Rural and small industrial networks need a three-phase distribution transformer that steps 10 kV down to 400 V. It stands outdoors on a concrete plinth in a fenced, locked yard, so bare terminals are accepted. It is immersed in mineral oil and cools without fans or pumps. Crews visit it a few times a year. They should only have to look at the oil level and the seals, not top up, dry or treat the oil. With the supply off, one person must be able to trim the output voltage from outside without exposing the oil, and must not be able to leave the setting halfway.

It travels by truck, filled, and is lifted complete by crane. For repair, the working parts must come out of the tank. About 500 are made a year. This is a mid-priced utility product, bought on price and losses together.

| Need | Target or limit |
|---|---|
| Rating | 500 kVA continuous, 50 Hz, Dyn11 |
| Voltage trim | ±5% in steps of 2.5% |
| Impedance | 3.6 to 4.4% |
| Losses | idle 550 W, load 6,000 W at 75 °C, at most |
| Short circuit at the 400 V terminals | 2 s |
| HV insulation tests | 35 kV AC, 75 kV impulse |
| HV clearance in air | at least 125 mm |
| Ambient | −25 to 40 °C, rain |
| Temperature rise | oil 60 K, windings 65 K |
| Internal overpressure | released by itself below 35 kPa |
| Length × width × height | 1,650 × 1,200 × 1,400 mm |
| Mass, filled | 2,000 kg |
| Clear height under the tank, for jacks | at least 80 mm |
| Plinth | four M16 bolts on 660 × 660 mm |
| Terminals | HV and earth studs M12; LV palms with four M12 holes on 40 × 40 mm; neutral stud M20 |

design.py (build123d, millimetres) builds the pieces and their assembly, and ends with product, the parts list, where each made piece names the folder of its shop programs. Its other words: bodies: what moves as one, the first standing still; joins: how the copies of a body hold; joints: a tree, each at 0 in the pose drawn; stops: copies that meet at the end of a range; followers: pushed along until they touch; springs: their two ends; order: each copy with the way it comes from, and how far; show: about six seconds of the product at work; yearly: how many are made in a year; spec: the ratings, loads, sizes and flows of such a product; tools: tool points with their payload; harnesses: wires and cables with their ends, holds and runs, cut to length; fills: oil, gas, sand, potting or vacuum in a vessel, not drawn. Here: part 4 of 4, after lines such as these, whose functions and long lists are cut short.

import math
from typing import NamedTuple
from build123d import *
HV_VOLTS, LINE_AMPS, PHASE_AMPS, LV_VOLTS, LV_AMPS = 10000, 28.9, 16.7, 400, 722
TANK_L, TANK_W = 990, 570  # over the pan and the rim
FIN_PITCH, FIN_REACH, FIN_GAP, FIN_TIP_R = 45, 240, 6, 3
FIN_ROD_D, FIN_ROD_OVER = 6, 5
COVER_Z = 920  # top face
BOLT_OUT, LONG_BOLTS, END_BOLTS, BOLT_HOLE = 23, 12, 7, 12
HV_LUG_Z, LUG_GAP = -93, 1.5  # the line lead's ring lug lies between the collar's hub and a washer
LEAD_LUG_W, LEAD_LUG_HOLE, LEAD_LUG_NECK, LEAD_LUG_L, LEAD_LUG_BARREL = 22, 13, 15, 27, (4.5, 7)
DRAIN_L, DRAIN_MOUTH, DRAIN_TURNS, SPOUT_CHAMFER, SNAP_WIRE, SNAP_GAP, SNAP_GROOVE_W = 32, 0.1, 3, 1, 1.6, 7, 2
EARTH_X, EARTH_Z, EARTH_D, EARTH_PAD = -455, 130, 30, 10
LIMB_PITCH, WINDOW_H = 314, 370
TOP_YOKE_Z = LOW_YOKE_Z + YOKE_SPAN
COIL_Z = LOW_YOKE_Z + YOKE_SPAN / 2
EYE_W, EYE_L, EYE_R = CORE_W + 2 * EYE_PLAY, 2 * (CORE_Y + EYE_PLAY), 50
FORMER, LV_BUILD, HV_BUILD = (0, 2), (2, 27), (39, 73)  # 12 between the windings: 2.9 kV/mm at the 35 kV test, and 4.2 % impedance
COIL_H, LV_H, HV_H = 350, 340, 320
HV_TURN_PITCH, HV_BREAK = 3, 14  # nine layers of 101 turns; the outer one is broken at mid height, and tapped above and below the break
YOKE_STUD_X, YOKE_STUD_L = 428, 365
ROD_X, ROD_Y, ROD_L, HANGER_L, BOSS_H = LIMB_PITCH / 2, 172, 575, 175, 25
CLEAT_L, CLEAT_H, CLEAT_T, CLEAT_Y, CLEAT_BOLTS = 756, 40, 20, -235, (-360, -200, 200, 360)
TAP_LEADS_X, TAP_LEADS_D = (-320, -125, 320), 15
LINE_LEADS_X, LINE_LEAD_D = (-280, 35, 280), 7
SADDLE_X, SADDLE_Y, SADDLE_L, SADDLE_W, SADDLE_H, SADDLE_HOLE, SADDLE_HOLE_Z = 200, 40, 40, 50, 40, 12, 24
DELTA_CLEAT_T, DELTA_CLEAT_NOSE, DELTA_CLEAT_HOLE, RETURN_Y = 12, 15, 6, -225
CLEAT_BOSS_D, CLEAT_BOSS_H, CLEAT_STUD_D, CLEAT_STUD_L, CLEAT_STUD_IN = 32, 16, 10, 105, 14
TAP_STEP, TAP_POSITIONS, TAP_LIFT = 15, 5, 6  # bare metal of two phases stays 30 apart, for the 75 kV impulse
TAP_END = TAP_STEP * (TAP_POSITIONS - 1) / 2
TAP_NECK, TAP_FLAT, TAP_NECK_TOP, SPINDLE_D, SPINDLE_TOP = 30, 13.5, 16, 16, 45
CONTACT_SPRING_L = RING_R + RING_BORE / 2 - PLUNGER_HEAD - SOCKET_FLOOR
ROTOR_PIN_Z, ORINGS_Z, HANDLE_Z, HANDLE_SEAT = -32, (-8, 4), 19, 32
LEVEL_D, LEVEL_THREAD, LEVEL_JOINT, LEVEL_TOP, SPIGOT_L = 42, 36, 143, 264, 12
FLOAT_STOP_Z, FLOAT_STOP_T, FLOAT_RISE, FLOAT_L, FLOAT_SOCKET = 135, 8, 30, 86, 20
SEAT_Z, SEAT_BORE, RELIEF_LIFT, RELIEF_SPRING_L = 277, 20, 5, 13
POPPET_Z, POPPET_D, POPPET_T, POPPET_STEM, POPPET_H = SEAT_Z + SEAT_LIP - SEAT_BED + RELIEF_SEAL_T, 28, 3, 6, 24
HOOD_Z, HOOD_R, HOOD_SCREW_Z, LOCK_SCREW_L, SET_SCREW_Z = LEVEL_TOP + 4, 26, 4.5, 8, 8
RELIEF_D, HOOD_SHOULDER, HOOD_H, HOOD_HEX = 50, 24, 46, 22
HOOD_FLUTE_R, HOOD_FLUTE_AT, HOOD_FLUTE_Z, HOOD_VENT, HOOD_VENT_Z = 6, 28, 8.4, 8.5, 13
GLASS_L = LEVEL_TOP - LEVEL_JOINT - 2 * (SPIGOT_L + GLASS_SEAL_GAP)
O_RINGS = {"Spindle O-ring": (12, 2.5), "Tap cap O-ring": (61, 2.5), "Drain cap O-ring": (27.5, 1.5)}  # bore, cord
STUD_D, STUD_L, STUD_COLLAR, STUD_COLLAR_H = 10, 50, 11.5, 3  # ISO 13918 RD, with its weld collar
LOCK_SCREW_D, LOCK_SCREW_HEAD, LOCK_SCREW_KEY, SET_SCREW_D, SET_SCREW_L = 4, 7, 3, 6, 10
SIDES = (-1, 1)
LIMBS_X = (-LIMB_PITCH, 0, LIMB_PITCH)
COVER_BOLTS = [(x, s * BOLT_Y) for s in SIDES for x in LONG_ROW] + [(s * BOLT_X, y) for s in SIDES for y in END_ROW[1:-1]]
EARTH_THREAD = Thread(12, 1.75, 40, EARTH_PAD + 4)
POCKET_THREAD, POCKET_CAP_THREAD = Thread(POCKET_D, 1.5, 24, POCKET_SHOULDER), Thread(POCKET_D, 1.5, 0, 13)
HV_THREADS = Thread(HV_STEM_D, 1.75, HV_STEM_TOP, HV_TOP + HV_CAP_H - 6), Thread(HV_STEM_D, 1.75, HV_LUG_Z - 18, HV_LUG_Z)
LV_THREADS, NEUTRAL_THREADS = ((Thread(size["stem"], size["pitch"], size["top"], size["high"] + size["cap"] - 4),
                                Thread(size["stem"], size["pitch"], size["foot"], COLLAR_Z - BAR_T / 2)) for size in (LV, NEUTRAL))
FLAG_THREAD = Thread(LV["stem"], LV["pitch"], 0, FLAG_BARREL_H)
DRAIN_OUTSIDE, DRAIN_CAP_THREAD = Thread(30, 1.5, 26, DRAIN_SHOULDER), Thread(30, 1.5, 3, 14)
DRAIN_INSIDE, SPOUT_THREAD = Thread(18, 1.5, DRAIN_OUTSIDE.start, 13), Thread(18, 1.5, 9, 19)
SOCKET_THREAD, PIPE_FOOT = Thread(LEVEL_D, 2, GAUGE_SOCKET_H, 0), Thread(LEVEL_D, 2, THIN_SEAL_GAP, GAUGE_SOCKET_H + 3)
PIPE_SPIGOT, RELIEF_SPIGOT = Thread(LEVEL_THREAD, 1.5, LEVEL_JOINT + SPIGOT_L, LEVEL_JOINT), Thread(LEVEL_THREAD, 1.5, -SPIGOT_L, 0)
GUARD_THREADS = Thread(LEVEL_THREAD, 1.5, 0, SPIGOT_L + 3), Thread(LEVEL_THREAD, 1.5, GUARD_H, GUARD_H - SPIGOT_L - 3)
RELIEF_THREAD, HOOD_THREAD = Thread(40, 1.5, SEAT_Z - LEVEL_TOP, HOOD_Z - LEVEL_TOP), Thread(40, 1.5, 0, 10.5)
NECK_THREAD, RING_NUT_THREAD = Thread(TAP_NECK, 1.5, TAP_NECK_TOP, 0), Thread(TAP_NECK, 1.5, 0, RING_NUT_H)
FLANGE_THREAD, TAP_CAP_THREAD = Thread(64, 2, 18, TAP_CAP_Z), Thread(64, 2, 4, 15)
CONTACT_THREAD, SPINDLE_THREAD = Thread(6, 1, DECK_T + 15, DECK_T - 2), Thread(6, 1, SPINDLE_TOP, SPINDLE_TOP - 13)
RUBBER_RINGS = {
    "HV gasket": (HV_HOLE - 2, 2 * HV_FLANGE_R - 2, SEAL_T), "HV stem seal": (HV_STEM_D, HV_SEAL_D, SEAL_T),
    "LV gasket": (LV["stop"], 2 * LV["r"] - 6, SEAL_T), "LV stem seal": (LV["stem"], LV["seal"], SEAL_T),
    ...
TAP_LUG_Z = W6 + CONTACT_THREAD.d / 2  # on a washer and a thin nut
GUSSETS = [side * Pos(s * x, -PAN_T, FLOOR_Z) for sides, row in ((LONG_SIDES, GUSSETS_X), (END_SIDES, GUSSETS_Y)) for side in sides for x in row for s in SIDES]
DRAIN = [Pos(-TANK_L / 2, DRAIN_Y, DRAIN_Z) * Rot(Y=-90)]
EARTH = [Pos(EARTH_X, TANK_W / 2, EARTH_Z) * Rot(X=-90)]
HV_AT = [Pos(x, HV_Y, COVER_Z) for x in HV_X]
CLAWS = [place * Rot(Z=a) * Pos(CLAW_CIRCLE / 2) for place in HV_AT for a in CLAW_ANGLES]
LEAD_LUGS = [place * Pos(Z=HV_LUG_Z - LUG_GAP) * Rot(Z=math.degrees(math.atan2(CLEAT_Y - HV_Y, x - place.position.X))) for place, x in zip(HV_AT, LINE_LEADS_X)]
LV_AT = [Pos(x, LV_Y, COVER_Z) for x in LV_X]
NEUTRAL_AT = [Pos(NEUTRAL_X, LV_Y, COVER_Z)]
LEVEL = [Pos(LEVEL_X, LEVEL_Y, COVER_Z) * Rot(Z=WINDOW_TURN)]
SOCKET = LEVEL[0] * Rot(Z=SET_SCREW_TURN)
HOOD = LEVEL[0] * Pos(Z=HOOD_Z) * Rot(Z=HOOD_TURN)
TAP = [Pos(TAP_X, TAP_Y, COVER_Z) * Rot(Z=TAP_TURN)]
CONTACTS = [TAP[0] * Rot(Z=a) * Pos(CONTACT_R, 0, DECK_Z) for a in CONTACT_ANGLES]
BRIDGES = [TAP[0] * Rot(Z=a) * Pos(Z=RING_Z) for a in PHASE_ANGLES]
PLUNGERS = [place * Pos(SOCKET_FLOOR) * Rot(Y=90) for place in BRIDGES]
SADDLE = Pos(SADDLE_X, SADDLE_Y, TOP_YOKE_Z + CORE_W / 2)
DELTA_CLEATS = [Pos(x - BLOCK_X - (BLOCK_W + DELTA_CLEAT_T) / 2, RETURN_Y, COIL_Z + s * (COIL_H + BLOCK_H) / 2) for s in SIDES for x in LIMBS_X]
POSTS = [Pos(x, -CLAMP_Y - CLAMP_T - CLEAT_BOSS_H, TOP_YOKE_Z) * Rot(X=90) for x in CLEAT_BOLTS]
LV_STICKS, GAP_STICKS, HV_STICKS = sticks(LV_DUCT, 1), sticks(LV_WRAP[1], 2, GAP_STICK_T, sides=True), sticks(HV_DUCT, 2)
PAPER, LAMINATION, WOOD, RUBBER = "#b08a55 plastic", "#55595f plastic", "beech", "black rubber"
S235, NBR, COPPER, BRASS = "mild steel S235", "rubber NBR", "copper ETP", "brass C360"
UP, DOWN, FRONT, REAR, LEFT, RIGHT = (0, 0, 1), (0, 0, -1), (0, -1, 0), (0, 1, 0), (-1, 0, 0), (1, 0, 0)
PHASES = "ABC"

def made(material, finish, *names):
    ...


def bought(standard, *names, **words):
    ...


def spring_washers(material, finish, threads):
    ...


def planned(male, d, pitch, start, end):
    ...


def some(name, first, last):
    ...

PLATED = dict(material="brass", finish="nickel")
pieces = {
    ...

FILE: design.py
    **made(NBR, RUBBER, "Cover gasket", *RUBBER_RINGS),
    **made("BMC", "#6b2a1e plastic", "Tap base", "Tap rotor"),
    **made("PA6", "black plastic", "Pocket cap"),
    **made("acetal (POM)", "#39507a plastic", "Level marker"),
    **made("foam", "black plastic", "Float"),  # hard closed-cell nitrile
    **bought("ISO4017 M10x35", "Cover bolt", "Bar bolt"),
    **bought("ISO4017 M12x30", "Foot bolt"),
    **bought("ISO4017 M8x30", "Flag bolt", "Strap bolt"),
    **bought("ISO4017 M6x12", "Handle screw"),
    **bought(f"ISO4026 M{SET_SCREW_D}x{SET_SCREW_L}", "Gauge set screw", finish="zinc steel"),
    **bought(f"ISO4762 M{LOCK_SCREW_D}x{LOCK_SCREW_L}", "Hood lock screw", finish="zinc steel"),
    **bought(f"ROD M16x{HANGER_L}", "Hanger"),
    **bought(f"ROD M16x{YOKE_STUD_L}", "Yoke stud"),
    **bought(f"ROD M12x{ROD_L}", "Tie rod"),
    **bought(f"ROD M{CLEAT_STUD_D}x{CLEAT_STUD_L}", "Cleat stud"),
    **bought("ISO4032 M8", "Flag nut", "Strap nut"),

    **bought("ISO4032 M10", "Cover nut", "Claw nut", "Bar nut", "Cleat nut"),
    **bought("ISO4032 M12", "Earth nut", "Rod nut"),
    **bought("ISO4032 M16", "Hanger nut", "Yoke nut"),
    **bought("ISO4035 M12", "Rod lock nut"),
    **bought("ISO4035 M16", "Hanger lock nut", "Yoke lock nut"),
    **bought("ISO4032 M6", "Tap lead nut", **PLATED),
    **bought("ISO4035 M6", "Contact nut", **PLATED),
    **bought("ISO4032 M12", "HV lead nut", "HV terminal nut", **PLATED),
    **bought("ISO4035 M12", "HV nut", "HV lock nut", **PLATED),
    **bought("ISO4035 M20", "Neutral nut", **PLATED),
    **bought("ISO4035 M24x2", "LV nut", **PLATED),  # with its fine thread it is sold as ISO 8675
    **bought("ISO7089 M10", "Cover washer", "Claw washer", "Bar washer", "Cleat washer"),
    **bought("ISO7089 M12", "Earth washer", "Rod washer", "Foot washer"),
    **bought("ISO7089 M16", "Hanger washer", "Yoke washer"),
    **bought("ISO7089 M6", "Contact washer", **PLATED),
    **bought("ISO7089 M12", "HV washer", "HV terminal washer", "HV lug washer", **PLATED),
    **bought("ISO7089 M20", "Neutral washer", **PLATED),
    **bought("ISO7089 M24", "LV washer", **PLATED),
    **bought("RIVET 3x3", "Plate rivet"),
    **{name: {"bought": f"ORING {bore}x{cord}", "material": NBR} for name, (bore, cord) in O_RINGS.items()},
    **spring_washers("spring steel", "zinc steel", {"Handle lock washer": 6, "Strap washer": 8, "Flag spring washer": 8, "Cover spring washer": 10,
                                                    "Claw spring washer": 10, "Cleat spring washer": 10, "Foot spring washer": 12, "Earth spring washer": 12}),
    **spring_washers("phosphor bronze", "tin", {"Tap lead washer": 6, "HV lead washer": 12, "HV terminal spring washer": 12}),
    **bought("tubular cable lug 10 mm2 for M12, crimped", "HV lead lug", material=COPPER, finish="tin", grams=6),
    **bought("large washer M24, BS 4320 form C, 25 x 50 x 4", "LV link washer", material="mild steel", finish="zinc steel", grams=46),
    **bought("large washer M20, BS 4320 form C, 21 x 39 x 3", "Neutral link washer", material="mild steel", finish="zinc steel", grams=20),
    **bought("conical spring washer 50 x 25.4 x 3, 15 kN, pressed flat", "LV disc spring", material="spring steel", finish="blackened steel", grams=34),
    **bought("conical spring washer 40 x 20.4 x 2.25, 8 kN, pressed flat", "Neutral disc spring", material="spring steel", finish="blackened steel", grams=16),
    **bought("round wire snap ring DIN 7993 B18, in a bore 18, wire 1.6", "Drain snap ring", material="stainless spring steel 301", finish="stainless steel", grams=0.8, flexible=True),
    **bought(f"weld stud M{STUD_D} x {STUD_L}, ISO 13918", "Claw stud", material="mild steel", finish="zinc steel", grams=30, threads=[planned(True, STUD_D, 1.5, STUD_D, STUD_L)]),
    **bought("conical washer DIN 6796 M10, pressed flat", "Conical washer", material="spring steel", finish="blackened steel", grams=6),
    **bought("large or penny washer M6, 25 x 1.5, zinc steel", "Handle washer", material="mild steel", finish="zinc steel", grams=5),
    **bought("slotted spring pin ISO 8752 4 x 30, heavy duty, 11.24 kN", "Rotor pin", material="spring steel", finish="oiled spring steel", grams=1.77),
    **bought("shaft circlip DIN 471 16 x 1, groove 15.2 x 1.1", "Spindle circlip", material="spring steel", finish="blackened spring steel", grams=0.756, flexible=True),
    **bought(f"borosilicate glass tube 33 x 3, {GLASS_L:.1f} long, ends ground", "Sight glass", material="glass", finish="clear", grams=59),
}
OUTSIDE_THREADS = {
    "Earth stud": [EARTH_THREAD], "Drain body": [DRAIN_OUTSIDE], "Drain spindle": [SPOUT_THREAD], "Thermometer pocket": [POCKET_THREAD],
    "HV stem": HV_THREADS, "LV stem": LV_THREADS, "Neutral stem": NEUTRAL_THREADS, "Gauge pipe": [PIPE_FOOT, PIPE_SPIGOT],
    "Relief body": [RELIEF_SPIGOT, RELIEF_THREAD], "Tap base": [NECK_THREAD], "Tap flange": [FLANGE_THREAD], "Fixed contact": [CONTACT_THREAD],
}
INSIDE_THREADS = {
    "Drain body": [DRAIN_INSIDE], "Drain cap": [DRAIN_CAP_THREAD], "Pocket cap": [POCKET_CAP_THREAD], "Flag": [FLAG_THREAD], "Gauge socket": [SOCKET_THREAD],
    "Gauge guard": GUARD_THREADS, "Relief hood": [HOOD_THREAD], "Tap ring nut": [RING_NUT_THREAD], "Tap cap": [TAP_CAP_THREAD],
}
for outside, listed in ((True, OUTSIDE_THREADS), (False, INSIDE_THREADS)):
    for name, threads in listed.items():
        pieces[name].setdefault("threads", []).extend(planned(outside, *thread) for thread in threads)


# ---------------------------------------------------------------- joins


def coil_sticks(k):
    """The sticks of coil k: in the LV duct, the main gap and the HV duct."""
    lv, gap, hv = map(len, (LV_STICKS, GAP_STICKS, HV_STICKS))
    names = some("Duct stick", (k - 1) * (lv + hv) + 1, k * (lv + hv))
    return names[:lv], some("Gap stick", (k - 1) * gap + 1, k * gap), names[lv:]


def clamp_fittings(k):
    """What is welded into clamp k; the upper one on the HV side carries the cleat."""
    return some("Clamp rib", 4 * k - 3, 4 * k) + (some("Cleat boss", 1, len(POSTS)) if k == 3 else [])


def joined(how, base, *others):
    return [[other, base, how] for other in others]


# The tank and the cover are MAG welded oil-tight; the claws' studs are arc stud welded.
# The inlays are butt welded from both sides with 309L filler, and dressed flush for the bushings' gaskets.
INLAYS = [*some("Phase inlay", 1, 2), "Neutral inlay-1"]
joins = [
    *joined("weld", "Pan-1", "Pan end-1", "Drain end-1", "Earth stud-1", *some("Skid", 1, 2), *some("Long wall", 1, 2), *some("Locating pin", 1, 4)),
    *joined("weld", "Pan-1", *some("Pan gusset", 1, len(GUSSETS))),
    *joined("weld", "Drain end-1", "End wall-1", "Drain body-1", *some("Pan gusset", 13, 16)),
    *joined("weld", "Pan end-1", "End wall-2", *some("Pan gusset", 17, 20)),
    *joined("weld", "Long wall-2", "Plate bracket-1", "Warning plate-1"),
    *joined("weld", "Cover-1", *INLAYS, *some("Cover lug", 1, 4), *some("Hanger boss", 1, 4), *some("Claw stud", 1, 9), *some("Thermometer pocket", 1, 2), "Gauge socket-1"),
    ["Drain pad-1", "Drain spindle-1", "glue"], ["Drain snap ring-1", "Drain body-1", "snap"], ["Relief seal-1", "Relief poppet-1", "glue"],
    ["Float stop-1", "Gauge pipe-1", "press"], ["Float rod-1", "Float-1", "glue"], ["Level marker-1", "Float rod-1", "press"],
    *joined("press", "Rotor pin-1", "Tap spindle-1", "Tap rotor-1"), *joined("press", "Tap base-1", *some("Fixed contact", 1, len(CONTACTS))),
]
for k in (1, 2):
    hooks = some("Lifting hook", 2 * k - 1, 2 * k)
    joins += joined("weld", f"Long wall-{k}", *some("End wall", 1, 2), f"Long rim-{k}", *some("Long fin rod", 2 * k - 1, 2 * k))
    joins += joined("weld", f"End wall-{k}", f"End rim-{k}", *some("End fin rod", 2 * k - 1, 2 * k))
    joins += joined("weld", f"Long rim-{k}", *some("End rim", 1, 2), f"Long stop-{k}", *hooks)
    joins += joined("weld", f"End rim-{k}", f"End stop-{k}")
    joins += joined("weld", f"Foot-{k}", *some("Foot boss", 2 * k - 1, 2 * k)) + joined("glue", f"Foot-{k}", f"Foot pad-{k}", *some("Foot cushion", 2 * k - 1, 2 * k))
CLAMPS = [*some("Lower clamp", 1, 2), *some("Upper clamp", 1, 2)]
for k, clamp in enumerate(CLAMPS, 1):
    joins += joined("weld", clamp, *clamp_fittings(k))
# The stems' collars are silver-brazed with the torch before plating, not soft soldered
joins += [[f"{kind} collar-{k}", f"{kind} stem-{k}", "solder"] for kind, count in (("HV", 3), ("LV", 3), ("Neutral", 1)) for k in range(1, count + 1)]
# The first link's press-welded end is lapped on the link bar and silver-brazed likewise
joins += joined("solder", "Link bar-1", "Link a-1")
# A sleeve stands on its collar's key, captive on the stem; it is short enough for the shortest porcelain.
joins += [[f"HV stem sleeve-{k}", f"HV collar-{k}", "rests"] for k in (1, 2, 3)]
# Until the line is connected, a terminal's washers lie loose under its nut.
joins += [[f"HV terminal spring washer-{k}", f"HV terminal washer-{k + 3}", "rests"] for k in (1, 2, 3)]
for k in (1, 2, 3):
    lv_sticks, gap_sticks, hv_sticks = coil_sticks(k)
    joins += joined("weld", f"LV winding-{k}", f"Start bar-{k}", f"Finish bar-{k}")
    joins += joined("glue", f"LV winding-{k}", f"LV former-{k}", *some("LV end ring", 2 * k - 1, 2 * k), *lv_sticks, f"LV wrap-{k}")
    joins += joined("glue", f"LV wrap-{k}", *gap_sticks) + joined("glue", f"Main barrier-{k}", *gap_sticks)
    joins += joined("glue", f"HV winding-{k}", f"Main barrier-{k}", f"Coil wrap-{k}", *some("HV end ring", 2 * k - 1, 2 * k), *hv_sticks)
    joins += joined("glue", f"HV end ring-{2 * k - 1}", *some("Coil block", 4 * k - 3, 4 * k))
    joins += joined("glue", f"HV end ring-{2 * k}", *some("Coil block", 4 * k + 9, 4 * k + 12))
for k, limb in enumerate(("Outer limb-1", "Centre limb-1", "Outer limb-2"), 1):
    joins += joined("glue", limb, *some("Limb liner", 2 * k - 1, 2 * k), *some("Limb packing", 2 * k - 1, 2 * k))
    joins += joined("glue", f"Start bar-{k}", f"Bar tape-{k}")
joins += [[f"Delta cleat-{k}", f"Coil block-{4 * k - 3}", "glue"] for k in range(1, len(DELTA_CLEATS) + 1)]
joins += joined("glue", "Coil wrap-2", *some("Phase barrier", 1, 2))
joins += joined("glue", "Yoke-1", *some("Window board", 1, 2), *some("Step block", 1, 8))
joins += joined("glue", "Yoke-2", *some("Window board", 3, 4), *some("Step block", 9, 12), "Lead saddle-1")
# The bands' resin cures onto yoke and clamps in the drying oven.
for k in (1, 2):
    for held in (f"Yoke-{k}", *CLAMPS[2 * k - 2:2 * k]):
        joins += joined("glue", held, *some("Yoke band", 2 * k - 1, 2 * k))


# ---------------------------------------------------------------- order of assembly


def put(names, way=None, travel=0, **words):
    return {"put": [names] if isinstance(names, str) else names, **({"from": way, "travel": travel} if way else {}), **words}


def group(name, *steps):
    return {"group": name, "steps": list(steps)}


def coil_steps(k):
    """The foil is really wound on its former, and bars and sticks are laid in as the coil grows."""
    lv_sticks, gap_sticks, hv_sticks = coil_sticks(k)
    return group(
        f"coil {k}", put(f"LV winding-{k}"), put(f"Start bar-{k}", UP, 400), put(f"Finish bar-{k}", REAR, 100), put(f"LV former-{k}", DOWN, 400),
        put(some("LV end ring", 2 * k - 1, 2 * k), in_place="wound"), put(f"Bar tape-{k}", in_place="wound"), put(lv_sticks, DOWN, 400),
        put(f"LV wrap-{k}", in_place="wound"), put(gap_sticks, DOWN, 400), put(f"Main barrier-{k}", in_place="wound"),
        put(f"HV winding-{k}", in_place="wound"), put(some("HV end ring", 2 * k - 1, 2 * k), in_place="wound"), put(hv_sticks, DOWN, 400),
        put(f"Coil wrap-{k}", in_place="wound"))


def clamp_steps(k, way, travel):
    return [group(f"clamp {k}", put(CLAMPS[k - 1]), put(clamp_fittings(k), FRONT if k % 2 else REAR, 60)), put(f"@clamp {k}", way, travel)]


def stem_steps(kind, k):
    return [put(f"{kind} stem-{k}"), put(f"{kind} collar-{k}", DOWN, 120)]


def hv_bushing_steps(k):
    return [group(f"HV bushing {k}", *stem_steps("HV", k),
                  *[put(f"HV {name}-{k}", UP, 400) for name in ("stem pad", "stem sleeve", "porcelain", "stem seal", "seal stop", "cap", "washer", "nut", "lock nut")],
                  *[put(f"HV terminal {name}", UP, 100) for name in (f"washer-{k}", f"washer-{k + 3}", f"spring washer-{k}", f"nut-{k}")]),
            put(f"HV gasket-{k}", UP, 100), put(f"@HV bushing {k}", UP, 400)]


def claw_steps(k):
    """The claw slides onto its stud from the side; washers and nut go in under the lowest shed."""
    way = CLAWS[k - 1].x_axis.direction
    return [put([f"Claw {phase}-{k}" for phase in PHASES], tuple(way), 45),
            *[put(some(name, 1, 9)[k - 1::3], path=[(0, 0, 18), tuple(45 * way)]) for name in ("Claw washer", "Claw spring washer", "Claw nut")]]


def lv_bushing_steps(kind, links):
    count = len(links)
    return [*[put(some(f"{kind} {name}", 1, count), UP, 300) for name in ("gasket", "gasket stop", "porcelain")],
            *[put(some(f"{kind} {name}", 1, count), DOWN, 350) for name in ("cup pad", "cup", "stem pad")],
            *[step for k in range(1, count + 1) for step in (group(f"{kind} stem {k}", *stem_steps(kind, k)), put(f"@{kind} stem {k}", DOWN, 350))],
            *[put(some(f"{kind} {name}", 1, count), UP, 300) for name in ("stem seal", "seal stop", "cap", "washer", "nut")],
            *[put(link, DOWN, 150) for link in links],
            *[put(some(f"{kind} {name}", skip + 1, skip + count), path=[(0, 0, -drop), (0, -70, 0)])
              for name, skip, drop in (("link washer", 0, 25), ("disc spring", 0, 21), ("nut", count, 17))]]


def star_bolt_steps(first, last, back):
    """Washers and nuts come in along the clamp's channel, and from so far back onto their bolts."""
    return [*[put(some(name, first, last), REAR, 80) for name in ("Bar washer", "Bar bolt")],
            *[put(some(name, first, last), path=[(0, -back, 0), (0, 0, 26), (0, 12, 0), (900, 0, 0)]) for name in ("Conical washer", "Bar nut")]]


TANK_STEPS = [
    put("Pan-1"), put(["Pan end-1", "Drain end-1"], UP, 200), put(some("Skid", 1, 2), DOWN, 50), put(some("Locating pin", 1, 4), UP, 200),
    put(some("Pan gusset", 1, len(GUSSETS)), UP, 200), put("Drain body-1", LEFT, 50), put("Earth stud-1", REAR, 50),
    put("End wall-1", LEFT, 100), put("End wall-2", RIGHT, 100), put("Long wall-1", FRONT, 200), put("Long wall-2", REAR, 200),
    group("rim", put("Long rim-1"), put("End rim-1", LEFT, 100), put("End rim-2", RIGHT, 100), put("Long rim-2", REAR, 100),
          put(some("Long stop", 1, 2), UP, 20), put(some("End stop", 1, 2), UP, 20)),
    put("@rim", UP, 100),
    put(some("Lifting hook", 1, 2), FRONT, 300), put(some("Lifting hook", 3, 4), REAR, 300),
    put(some("Long fin rod", 1, 2), FRONT, 30), put(some("Long fin rod", 3, 4), REAR, 30),
    put(some("End fin rod", 1, 2), LEFT, 30), put(some("End fin rod", 3, 4), RIGHT, 30),
    put(["Plate bracket-1", "Warning plate-1"], REAR, 30), put("Rating plate-1", REAR, 30), put(some("Plate rivet", 1, 4), REAR, 30),
    *[put(name, REAR, 300) for name in ("Earth washer-1", "Earth washer-2", "Earth spring washer-1", "Earth nut-1")],
    group("drain spindle", put("Drain spindle-1"), put("Drain pad-1", RIGHT, 20)),
    *[put(name, LEFT, 300) for name in ("@drain spindle", "Drain snap ring-1", "Drain cap O-ring-1", "Drain cap-1")],
]
TAP_STEPS = group(
    "tap changer", put("Tap base-1"), put(some("Fixed contact", 1, 18), DOWN, 50), *[put(some(name, 1, 18), UP, 80) for name in ("Contact washer", "Contact nut")],
    group("tap rotor", put("Tap rotor-1"),
          *[put(f"Contact {name}-{k}", tuple(place.z_axis.direction), 40) for k, place in enumerate(PLUNGERS, 1) for name in ("spring", "plunger")],
          *[put(f"Contact ring-{k}", UP, 80, aside={f"Contact plunger-{k}": tuple(-place.z_axis.direction)}) for k, place in enumerate(PLUNGERS, 1)],
          put("Tap spindle-1", UP, 50), put("Rotor pin-1", RIGHT, 80), put("Spindle O-ring-1", UP, 70), put("Spindle O-ring-2", UP, 70)),
    put("@tap rotor", DOWN, 150), put("Spindle circlip-1", UP, 50), put("Tap gasket-1", UP, 80),
    *[put(some(name, 1, len(CONTACTS)), UP, 80) for name in ("Tap lead washer", "Tap lead nut")])  # the tap leads are bolted on at the bench, and brazed to the coils later
GAUGE_STEPS = group(
    "oil gauge", put("Gauge pipe-1"), put("Float stop-1", DOWN, 150),
    group("float", put("Float-1"), put("Float rod-1", UP, 40)), put("@float", DOWN, 200),
    *[put(name, UP, 150) for name in ("Level marker-1", "Glass seal-1", "Gauge guard-1", "Sight glass-1", "Glass seal-2", "Relief body-1")],
    group("poppet", put("Relief poppet-1"), put("Relief seal-1", DOWN, 20)),
    *[put(name, UP, 60) for name in ("@poppet", "Relief spring-1", "Relief hood-1")], put("Hood lock screw-1", tuple(HOOD.x_axis.direction), 30))
COVER_STEPS = group(
    "cover", put("Cover-1"), put(INLAYS, UP, 20),
    put([*some("Cover lug", 1, 4), *some("Claw stud", 1, 9), "Gauge socket-1", *some("Thermometer pocket", 1, 2)], UP, 120),
    put(some("Hanger boss", 1, 4), DOWN, 120), put(some("Hanger", 1, 4), DOWN, 120),
    put(some("Hanger nut", 1, 4), DOWN, 60), put(some("Hanger washer", 1, 4), DOWN, 60),
    *[step for k in (1, 2, 3) for step in hv_bushing_steps(k)], *[step for k in (1, 2, 3) for step in claw_steps(k)],
    *lv_bushing_steps("Neutral", ["Neutral riser-1"]),
    group("lead a", put("Link bar-1"), put("Link a-1", UP, 20)), *lv_bushing_steps("LV", ["@lead a", "Link b-1", "Link c-1"]),
    TAP_STEPS, put("@tap changer", DOWN, 250),
    *[put(f"{name}-1", UP, 300) for name in ("Tap flange", "Tap ring nut", "Tap handle", "Handle spring", "Handle washer", "Handle lock washer",
                                            "Handle screw", "Tap cap O-ring", "Tap cap")])
# The core is really stacked lying, and its upper yoke laced in sheet by sheet; the active part is dried before tanking, and the tank filled under vacuum
ACTIVE_STEPS = group(
    "active part", put("Yoke-1"), put("Centre limb-1", UP, 200), put(some("Outer limb", 1, 2), UP, 700),
    put(some("Step block", 1, 4), DOWN, 60), put(some("Step block", 5, 8), UP, 600), put(some("Window board", 1, 2), UP, 600),
    *[put(f"{name}-{k}", way, 100) for k, way in ((1, FRONT), (2, REAR)) for name in ("Yoke board", "Yoke packer")],
    *clamp_steps(1, FRONT, 100), *clamp_steps(2, REAR, 100), put(some("Yoke stud", 1, 2), FRONT, 400),
    *[put(some(name, k, k + 1), way, 100) for k, way in ((1, FRONT), (3, REAR)) for name in ("Yoke washer", "Yoke nut", "Yoke lock nut")],
    *[step for k in (1, 2) for step in (group(f"foot {k}", put(f"Foot-{k}"), put(some("Foot boss", 2 * k - 1, 2 * k), UP, 50), put(f"Foot pad-{k}", UP, 50),
                                              put(some("Foot cushion", 2 * k - 1, 2 * k), DOWN, 20)),
                                        put(f"@foot {k}", DOWN, 100))],
    *[put([f"{name}-{k}", f"{name}-{k + 2}"], path=[(0, 0, 40), (0, y, 0)]) for name in ("Foot washer", "Foot spring washer", "Foot bolt") for k, y in ((1, -120), (2, 120))],
    put(some("Yoke band", 1, 2), in_place="wound"), put(some("Coil block", 1, 12), UP, 600), put(some("Delta cleat", 1, 3), UP, 600),
    coil_steps(2), put("@coil 2", UP, 600), put(some("Phase barrier", 1, 2), UP, 600),
    coil_steps(1), put("@coil 1", UP, 600), coil_steps(3), put("@coil 3", UP, 600),
    put([*some("Limb liner", 1, 6), *some("Limb packing", 1, 6)], UP, 600),
    group("upper yoke", put("Yoke-2"), put(some("Step block", 9, 12), DOWN, 60), put(some("Window board", 3, 4), DOWN, 20)), put("@upper yoke", UP, 300),
    put([*some("Coil block", 13, 24), *some("Rod sleeve", 1, 4)], UP, 600), put(some("Delta cleat", 4, 6), UP, 600), put(some("Yoke board", 3, 4), UP, 200),
    put("Yoke packer-3", FRONT, 150), *clamp_steps(3, FRONT, 150), put("Yoke packer-4", path=[(0, 12, 0), (1000, 0, 0)]), *clamp_steps(4, RIGHT, 1000),
    put("Strap bolt-1", path=[(0, 0, -35), (0, -120, 0)]), *[put(name, UP, 100) for name in ("Strap nut-1", "Core earth strap-1", "Strap washer-1", "Strap nut-2")],
    put(some("Yoke stud", 3, 4), FRONT, 450),
    *[put(some(name, k, k + 1), way, 120) for k, way in ((5, FRONT), (7, REAR)) for name in ("Yoke washer", "Yoke nut", "Yoke lock nut")],
    put(some("Tie rod", 1, 4), UP, 620), *[put(some(name, 1, 4), UP, 80) for name in ("Rod washer", "Rod nut", "Rod lock nut")],
    *[put(some(name, k, k + 1), path=[(0, 0, -30), (0, y, 0)]) for name in ("Rod washer", "Rod nut", "Rod lock nut") for k, y in ((5, -120), (7, 120))],
    put(some("Yoke band", 3, 4), in_place="wound"), put("Star bar-1", REAR, 60), *star_bolt_steps(7, 12, 18),
    put("Lead saddle-1", UP, 100), put(some("Cleat stud", 1, 4), FRONT, 150), put(some("Cleat post", 1, 4), FRONT, 150), put("Cleat rail-1", FRONT, 100),
    COVER_STEPS, put("@cover", UP, 200),
    *[put(some(name, first + k, first + k + 1), path=[(0, 0, -drop), (0, y, 0)])
      for name, first, drop in (("Hanger washer", 5, 35), ("Hanger nut", 5, 32), ("Hanger lock nut", 1, 18)) for k, y in ((0, -200), (2, 200))],
    *[put(some(name, 1, 6), path=[(0, 0, rise), (0, 200, 0)]) for name, rise in (("Bar washer", 5), ("Bar bolt", 38), ("Conical washer", -18), ("Bar nut", -16))],
    *star_bolt_steps(13, 14, 26),
    *[put(some(name, 1, 3), path=[(0, 0, -drop), (0, -200, 0)]) for name, drop in (("HV lead lug", 22), ("HV lug washer", 22), ("HV lead washer", 20), ("HV lead nut", 18))],
    put("Cleat rail-2", FRONT, 150), *[put(some(name, 1, 4), FRONT, 150) for name in ("Cleat washer", "Cleat spring washer", "Cleat nut")])
BOLT_COUNT = len(COVER_BOLTS)
BOLT_ROWS = ((1, LONG_BOLTS, FRONT), (LONG_BOLTS + 1, LONG_BOLTS, REAR), (2 * LONG_BOLTS + 1, END_BOLTS - 2, LEFT), (2 * LONG_BOLTS + END_BOLTS - 1, END_BOLTS - 2, RIGHT))
order = [
    *TANK_STEPS, put("Cover gasket-1", UP, 50), ACTIVE_STEPS, put("@active part", UP, 900),
    put(some("Cover washer", 1, BOLT_COUNT), UP, 300), put(some("Cover bolt", 1, BOLT_COUNT), UP, 300),
    *[put(some(name, skip + first, skip + first + count - 1), path=[(0, 0, -22), tuple(300 * Vector(way))])
      for name, skip in (("Cover washer", BOLT_COUNT), ("Cover spring washer", 0), ("Cover nut", 0)) for first, count, way in BOLT_ROWS],
    put("Gauge gasket-1", UP, 300), GAUGE_STEPS, put("@oil gauge", UP, 300), put("Gauge set screw-1", tuple(SOCKET.x_axis.direction), 15),
    put([*some("Flag", 1, 3), "Neutral nut-3", *some("Pocket cap", 1, 2)], UP, 320), put(some("Flag bolt", 1, 6), LEFT, 40),
    *[put(some(name, 1, 6), RIGHT, 20) for name in ("Flag spring washer", "Flag nut")],
]

# ---------------------------------------------------------------- leads and motion


def point(place, z=0):
    return tuple((place * Pos(Z=z)).position)


# Supply: 10 kV, 28.9 A, on the HV stems A, B and C, behind the network's 50 A fuses and arresters.
# A line lead joins each stem to the start of its coil, and three links close the delta (A-Z, B-X, C-Y; 16.7 A).
# Each HV coil starts at the top of its innermost layer and finishes at the foot of its outermost.
# Six taps lie about the break in that layer and go to the tap changer, whose ring bridges one from each side.
# Output: 400 V, 722 A, from each foil's start bar through a link and a stem to a flag; the finish bars meet on the star bar and the neutral.
# The core is earthed by its strap to a clamp, and on through hangers, cover, bolts and tank to the earth stud;
# the seats of the strap, hangers, tie rods, corner bolts and tap flange are kept free of paint.
COIL_FACE, LEAD_Z = -EYE_L / 2 - HV_BUILD[1], COVER_Z - 75
LEAD_OUT_Y, LEAD_OUT_Z, LEAD_OUT_X = -EYE_L / 2 - HV_BUILD[0] - 4, COIL_Z + COIL_H / 2 + 8, ((10, -10), (10, -10), (-10, -20))  # x: of line lead and delta link
FINISH_Z, DELTA_Y, DELTA_BEND, LINE_Y, COMB_Y, COMB_Z = COIL_Z - HV_H / 2 + HV_TURN_PITCH, -205, 20, -216, -249, COIL_Z + 185
TAP_TURNS, TAPS_X = (0, 0, 21, 22, 43, 43), (12, -12, 20, 4, -20, -4)  # turns from the break, below and above it in turn
TAPS_Z = [COIL_Z + (-1) ** n * (HV_BREAK / 2 + turns * HV_TURN_PITCH) for n, turns in enumerate(TAP_TURNS, 1)]
LEAD_COVER = "brown sleeve"  # the leads are paper-covered copper in crepe paper tube, brazed to the coils' wire
TAP_WAYS = ([448, (-310, 60, LEAD_Z), (TAP_LEADS_X[0], -200, LEAD_Z)], [182],
            [202, "saddle", 418, (275, -10, LEAD_Z), (TAP_LEADS_X[2], -200, LEAD_Z)])
FAN_LENGTHS, DROP_LENGTH = (115, 95, 85, 85, 95, 115), 77
COMB_LENGTHS = ((235, 221, 298, 154, 364, 92), (280, 255, 337, 213, 380, 173))  # outer coils, middle coil
LINE_LENGTHS, DELTA_LENGTH, RETURN_LENGTHS, START_LENGTHS = (115, 153), 446, (108, 413), (123, 123, 115)
COVER_ON = "Bar nut-14"  # the step after which the leads are joined to the coils


def on_coil(k, x, z, **words):
    """On the outer layer."""
    return {"on": f"HV winding-{k + 1}", "by": "weld", "at": (LIMBS_X[k] + x, COIL_FACE, z), "out": FRONT, **words}


def on_start(k, x):
    """On the first turn of the innermost layer; the joint is really brazed before the coil is wound."""
    return {"on": f"HV winding-{k + 1}", "by": "weld", "at": (x, LEAD_OUT_Y, COIL_Z + HV_H / 2), "out": UP}


def in_cleat(x):
    return {"by": "Cleat rail-2", "at": (x, CLEAT_Y, TOP_YOKE_Z), "along": DOWN, "after": "Cleat rail-2"}


def run(*via):
    return {"via": list(via), "cover": LEAD_COVER, "dressed": True}


def tap_leads(k):
    phase, x, studs = PHASES[k], TAP_LEADS_X[k], dict(enumerate(CONTACTS[6 * k:6 * k + 6], 1))
    taps = dict(enumerate(zip(TAPS_X, TAPS_Z), 1))
    saddle = {"by": "tape", "on": "Lead saddle-1", "at": point(SADDLE, SADDLE_H + TAP_LEADS_D / 2), "along": RIGHT, "after": COVER_ON}
    return {"name": f"Tap leads {phase}", "after": "Tap gasket-1",
            "ends": {**{f"c{n}": on_coil(k, *tap, after=COVER_ON) for n, tap in taps.items()},
                     **{f"t{n}": {"on": f"Contact nut-{6 * k + n}", "by": "ring M6", "at": point(stud, TAP_LUG_Z), "out": tuple(stud.x_axis.direction), "row": UP}
                        for n, stud in studs.items()}},
            "holds": {"fan": {"at": point(BRIDGES[k] * Pos(150), 15), "along": tuple(BRIDGES[k].x_axis.direction)}, "cleat": in_cleat(x),
                      "comb": {"at": (x, COMB_Y, COMB_Z), "along": DOWN}, **({"saddle": saddle} if "saddle" in TAP_WAYS[k] else {})},
            "runs": [*[[f"t{n}", FAN_LENGTHS[n - 1], "fan"] for n in studs], run("fan", *TAP_WAYS[k], (x, CLEAT_Y, TOP_YOKE_Z + 70), "cleat", DROP_LENGTH, "comb"),
                     *[run("comb", COMB_LENGTHS[k % 2][n - 1], (LIMBS_X[k] + aside, COMB_Y, z), f"c{n}") for n, (aside, z) in taps.items()]],
            "wires": [[f"{phase}{n + 1}", f"c{n}.1", f"t{n}.1", "6 mm2 brown", PHASE_AMPS] for n in studs]}


def line_lead(k):
    phase, x, start = PHASES[k], LINE_LEADS_X[k], LIMBS_X[k] + LEAD_OUT_X[k][0]
    barrel = LEAD_LUGS[k] * Pos(LEAD_LUG_L, 0, LUG_GAP + LEAD_LUG_BARREL[0] / 2)
    corners = [(x, CLEAT_Y, LEAD_OUT_Z + 15), (start, LINE_Y, LEAD_OUT_Z), (start, LEAD_OUT_Y, LEAD_OUT_Z)]
    return {"name": f"Line lead {phase}", "after": COVER_ON,
            "ends": {"stem": {"on": f"HV stem-{k + 1}", "drawn": f"HV lead lug-{k + 1}", "by": "ring M12", "at": point(barrel), "out": tuple(barrel.x_axis.direction), "row": UP},
                     "coil": on_start(k, start)},
            "holds": {"cleat": in_cleat(x)},
            "runs": [run("stem", LINE_LENGTHS[0], "cleat", LINE_LENGTHS[1], *corners, "coil")],
            "wires": [[phase, "stem.1", "coil.1", "10 mm2 brown", LINE_AMPS]]}


def delta_link(k):
    """From the finish of coil k to the start of the next; the last one returns along the foot of the coils."""
    onto = (k + 1) % 3
    start, last, beside = LIMBS_X[onto] + LEAD_OUT_X[onto][1], onto + 4, Pos(-DELTA_BEND)
    cleats = [last] if onto else [3, 2, 1, last]
    holds = {f"cleat{n}": {"by": f"Delta cleat-{n}", "at": point(DELTA_CLEATS[n - 1]), "along": LEFT} for n in cleats}
    out, top = (LIMBS_X[k], RETURN_Y, FINISH_Z), point(beside * DELTA_CLEATS[last - 1])
    way = ([DELTA_LENGTH, out] if onto else
           [RETURN_LENGTHS[0], out, "cleat3", LIMB_PITCH, "cleat2", LIMB_PITCH, "cleat1", RETURN_LENGTHS[1], point(beside * DELTA_CLEATS[0])])
    rise = [top, f"cleat{last}", START_LENGTHS[onto], (start, DELTA_Y, LEAD_OUT_Z), (start, LEAD_OUT_Y, LEAD_OUT_Z)]
    return {"name": f"Delta link {'XYZ'[k]}", "after": "Cleat rail-1", "ends": {"finish": on_coil(k, 0, FINISH_Z), "start": on_start(onto, start)},
            "holds": holds, "runs": [run("finish", *way, *rise, "start")], "wires": [[PHASES[onto], "finish.1", "start.1", "6 mm2 brown", PHASE_AMPS]]}


harnesses = [lead(k) for lead in (delta_link, line_lead, tap_leads) for k in range(3)]

CAP_OFF, DRAIN_CAP_OFF = 35 * 360, 30 * 360  # the caps leave their threads after five or six turns and are then lifted clear
DRAIN_OPEN = DRAIN_TURNS * 360
joints = [
    {"name": "tap cap", "type": "screw", "on": "frame", "moves": "tap cap", "at": point(TAP[0]), "axis": UP, "pitch": TAP_CAP_THREAD.pitch,
     "range": [0, CAP_OFF], "comes_out": True},
    {"name": "tap", "type": "hinge", "on": "frame", "moves": "tap rotor", "at": point(TAP[0]), "axis": UP, "range": [-TAP_END, TAP_END],
     "after": {"tap cap": CAP_OFF, "tap lift": TAP_LIFT}, "holds_by": ["Tap handle-1", "Tap flange-1"]},
    {"name": "tap lift", "type": "slide", "on": "tap rotor", "moves": "tap handle", "at": point(TAP[0], HANDLE_Z), "axis": UP, "range": [0, TAP_LIFT], "after": {"tap cap": CAP_OFF}},
    *[{"name": f"bridge {phase}", "type": "slide", "on": "tap rotor", "moves": f"bridge {phase}", "at": point(place), "axis": tuple(place.z_axis.direction), "range": [-2, 0]}
      for phase, place in zip(PHASES, PLUNGERS)],
    {"name": "float", "type": "slide", "on": "frame", "moves": "float", "at": point(LEVEL[0], FLOAT_STOP_Z), "axis": UP, "range": [0, FLOAT_RISE], "holds_by": "load"},
    {"name": "relief", "type": "slide", "on": "frame", "moves": "poppet", "at": point(LEVEL[0], POPPET_Z), "axis": UP, "range": [0, RELIEF_LIFT], "holds_by": "load"},
    {"name": "drain cap", "type": "screw", "on": "frame", "moves": "drain cap", "at": point(DRAIN[0]), "axis": LEFT, "pitch": DRAIN_CAP_THREAD.pitch,
     "range": [0, DRAIN_CAP_OFF], "comes_out": True},
    {"name": "drain", "type": "screw", "on": "frame", "moves": "drain spindle", "at": point(DRAIN[0]), "axis": LEFT, "pitch": SPOUT_THREAD.pitch,
     "range": [0, DRAIN_OPEN], "after": {"drain cap": DRAIN_CAP_OFF}},
]

product = {
    "name": "Sealed oil-immersed three-phase distribution transformer, 500 kVA, 10 / 0.4 kV",
    "yearly": 500,
    "pieces": pieces,
    "bodies": {
        "frame": ["Pan-1"],
        "tap cap": ["Tap cap-1"],
        "tap rotor": ["Tap spindle-1", "Tap rotor-1", "Rotor pin-1", *some("Spindle O-ring", 1, 2), "Spindle circlip-1", "Handle washer-1", "Handle lock washer-1",
                      "Handle screw-1", "Handle spring-1", *some("Contact spring", 1, 3)],
        "tap handle": ["Tap handle-1"],
        **{f"bridge {phase}": [f"Contact plunger-{k}", f"Contact ring-{k}"] for k, phase in enumerate(PHASES, 1)},  # the ring also rolls round its plunger
        "float": ["Float-1", "Float rod-1", "Level marker-1"],
        "poppet": ["Relief poppet-1", "Relief seal-1"],
        "drain cap": ["Drain cap-1"],
        "drain spindle": ["Drain spindle-1", "Drain pad-1"],
    },
    "joins": joins,
    "joints": joints,
    "stops": [
        *[{"joint": "tap", "at": s * TAP_END, "between": ["Tap handle-1", "Tap flange-1"]} for s in SIDES],
        {"joint": "tap lift", "at": 0, "between": ["Tap handle-1", "Tap spindle-1"]},
        {"joint": "tap lift", "at": TAP_LIFT, "between": ["Tap handle-1", "Handle washer-1"]},
        {"joint": "float", "at": FLOAT_RISE, "between": ["Float-1", "Float stop-1"]},
        {"joint": "float", "at": 0, "between": ["Level marker-1", "Float stop-1"]},
        {"joint": "relief", "at": 0, "between": ["Relief seal-1", "Relief body-1"]},
        {"joint": "relief", "at": RELIEF_LIFT, "between": ["Relief poppet-1", "Relief hood-1"]},
        {"joint": "drain", "at": 0, "between": ["Drain spindle-1", "Drain body-1"]},
        {"joint": "drain", "at": DRAIN_OPEN, "between": ["Drain spindle-1", "Drain snap ring-1"]},
    ],
    "followers": [{"joint": f"bridge {phase}", "between": [f"Contact ring-{k}", *some("Fixed contact", 6 * k - 5, 6 * k)], "toward": 1} for k, phase in enumerate(PHASES, 1)],
    "springs": [
        {"copy": "Handle spring-1", "from": ["tap handle", point(TAP[0], HANDLE_SEAT)], "to": ["tap rotor", point(TAP[0], SPINDLE_TOP)]},
        {"copy": "Relief spring-1", "from": ["poppet", point(LEVEL[0], POPPET_Z + POPPET_T)], "to": ["frame", point(LEVEL[0], POPPET_Z + POPPET_T + RELIEF_SPRING_L)]},
        *[{"copy": f"Contact spring-{k}", "from": ["tap rotor", point(place)], "to": [f"bridge {PHASES[k - 1]}", point(place, CONTACT_SPRING_L)]}
          for k, place in enumerate(PLUNGERS, 1)],
    ],
    "harnesses": harnesses,
    "fills": [{"in": "Pan-1", "of": "mineral oil", "litres": 325}],  # full, up into the gauge
    "order": order,
    "show": [
        {"move": {"tap cap": CAP_OFF, "float": FLOAT_RISE}, "seconds": 1}, {"move": {"tap lift": TAP_LIFT}, "seconds": 0.3},
        {"move": {"tap": TAP_END}, "seconds": 0.6}, {"move": {"tap": -TAP_END}, "seconds": 1}, {"move": {"tap lift": 0}, "seconds": 0.3},
        {"move": {"relief": RELIEF_LIFT}, "seconds": 0.3}, {"move": {"relief": 0}, "seconds": 0.3},
        {"move": {"drain cap": DRAIN_CAP_OFF}, "seconds": 0.8}, {"move": {"drain": DRAIN_OPEN, "float": 0}, "seconds": 0.5}, {"move": {"drain": 0}, "seconds": 0.4},
        {"move": {"tap cap": 0, "drain cap": 0}, "seconds": 1},
    ],
    "spec": {
        "volts": HV_VOLTS, "amps": LINE_AMPS, "hz": 50, "ka": 18, "bil_kv": 75, "watts_lost": 5890, "cooling": "ONAN",  # ka: a short on the LV side, at 4 %
        "grams": 1760000,
        "size": [*(side + 2 * (FIN_REACH + FIN_ROD_D) for side in (TANK_L, TANK_W)), COVER_Z + HOOD_Z + HOOD_H],
        "mates": [["Earth stud-1", "stud M12", point(EARTH[0], EARTH_PAD), REAR], ["HV stem-1", "stud M12"],
                  ["Cover-1", "tank hole 24/250", point(HV_AT[1]), UP], ["Cover-1", "tank hole 1/1250", point(LV_AT[1]), UP],
                  ["Cover-1", "tank hole 1/630", point(NEUTRAL_AT[0]), UP], ["Neutral porcelain-1", "bushing 1/630"], ["Flag-1", "bar end 80"]],
        "loads": [{"in": "Pan-1", "bar": 0.3},  # the relief valve's setting and the oil's head
                  {"on": "Lifting hook-1", "newtons": 4500, "way": UP},  # a quarter of the whole
                  {"on": "Cover lug-1", "newtons": 3000, "way": UP}],  # a quarter of cover, core and coils
        "flows": [{"of": "oil", "bar": 0.3, "in": point(DRAIN[0], -2), "out": point(DRAIN[0], 40), "open": {"drain cap": DRAIN_CAP_OFF, "drain": DRAIN_OPEN}, "shut": {"drain": 0}, "bore": 3},
                  {"of": "air", "bar": 0.3, "in": point(LEVEL[0], LEVEL_TOP), "out": point(HOOD * Rot(Z=30) * Pos(21), HOOD_VENT_Z), "open": {"relief": RELIEF_LIFT}, "shut": {"relief": 0}, "bore": 4}],
        "swap": {"pull": UP, "grip": "Cover lug-1", "release": "cover bolts", "live": False, "tools": True},
    },
}
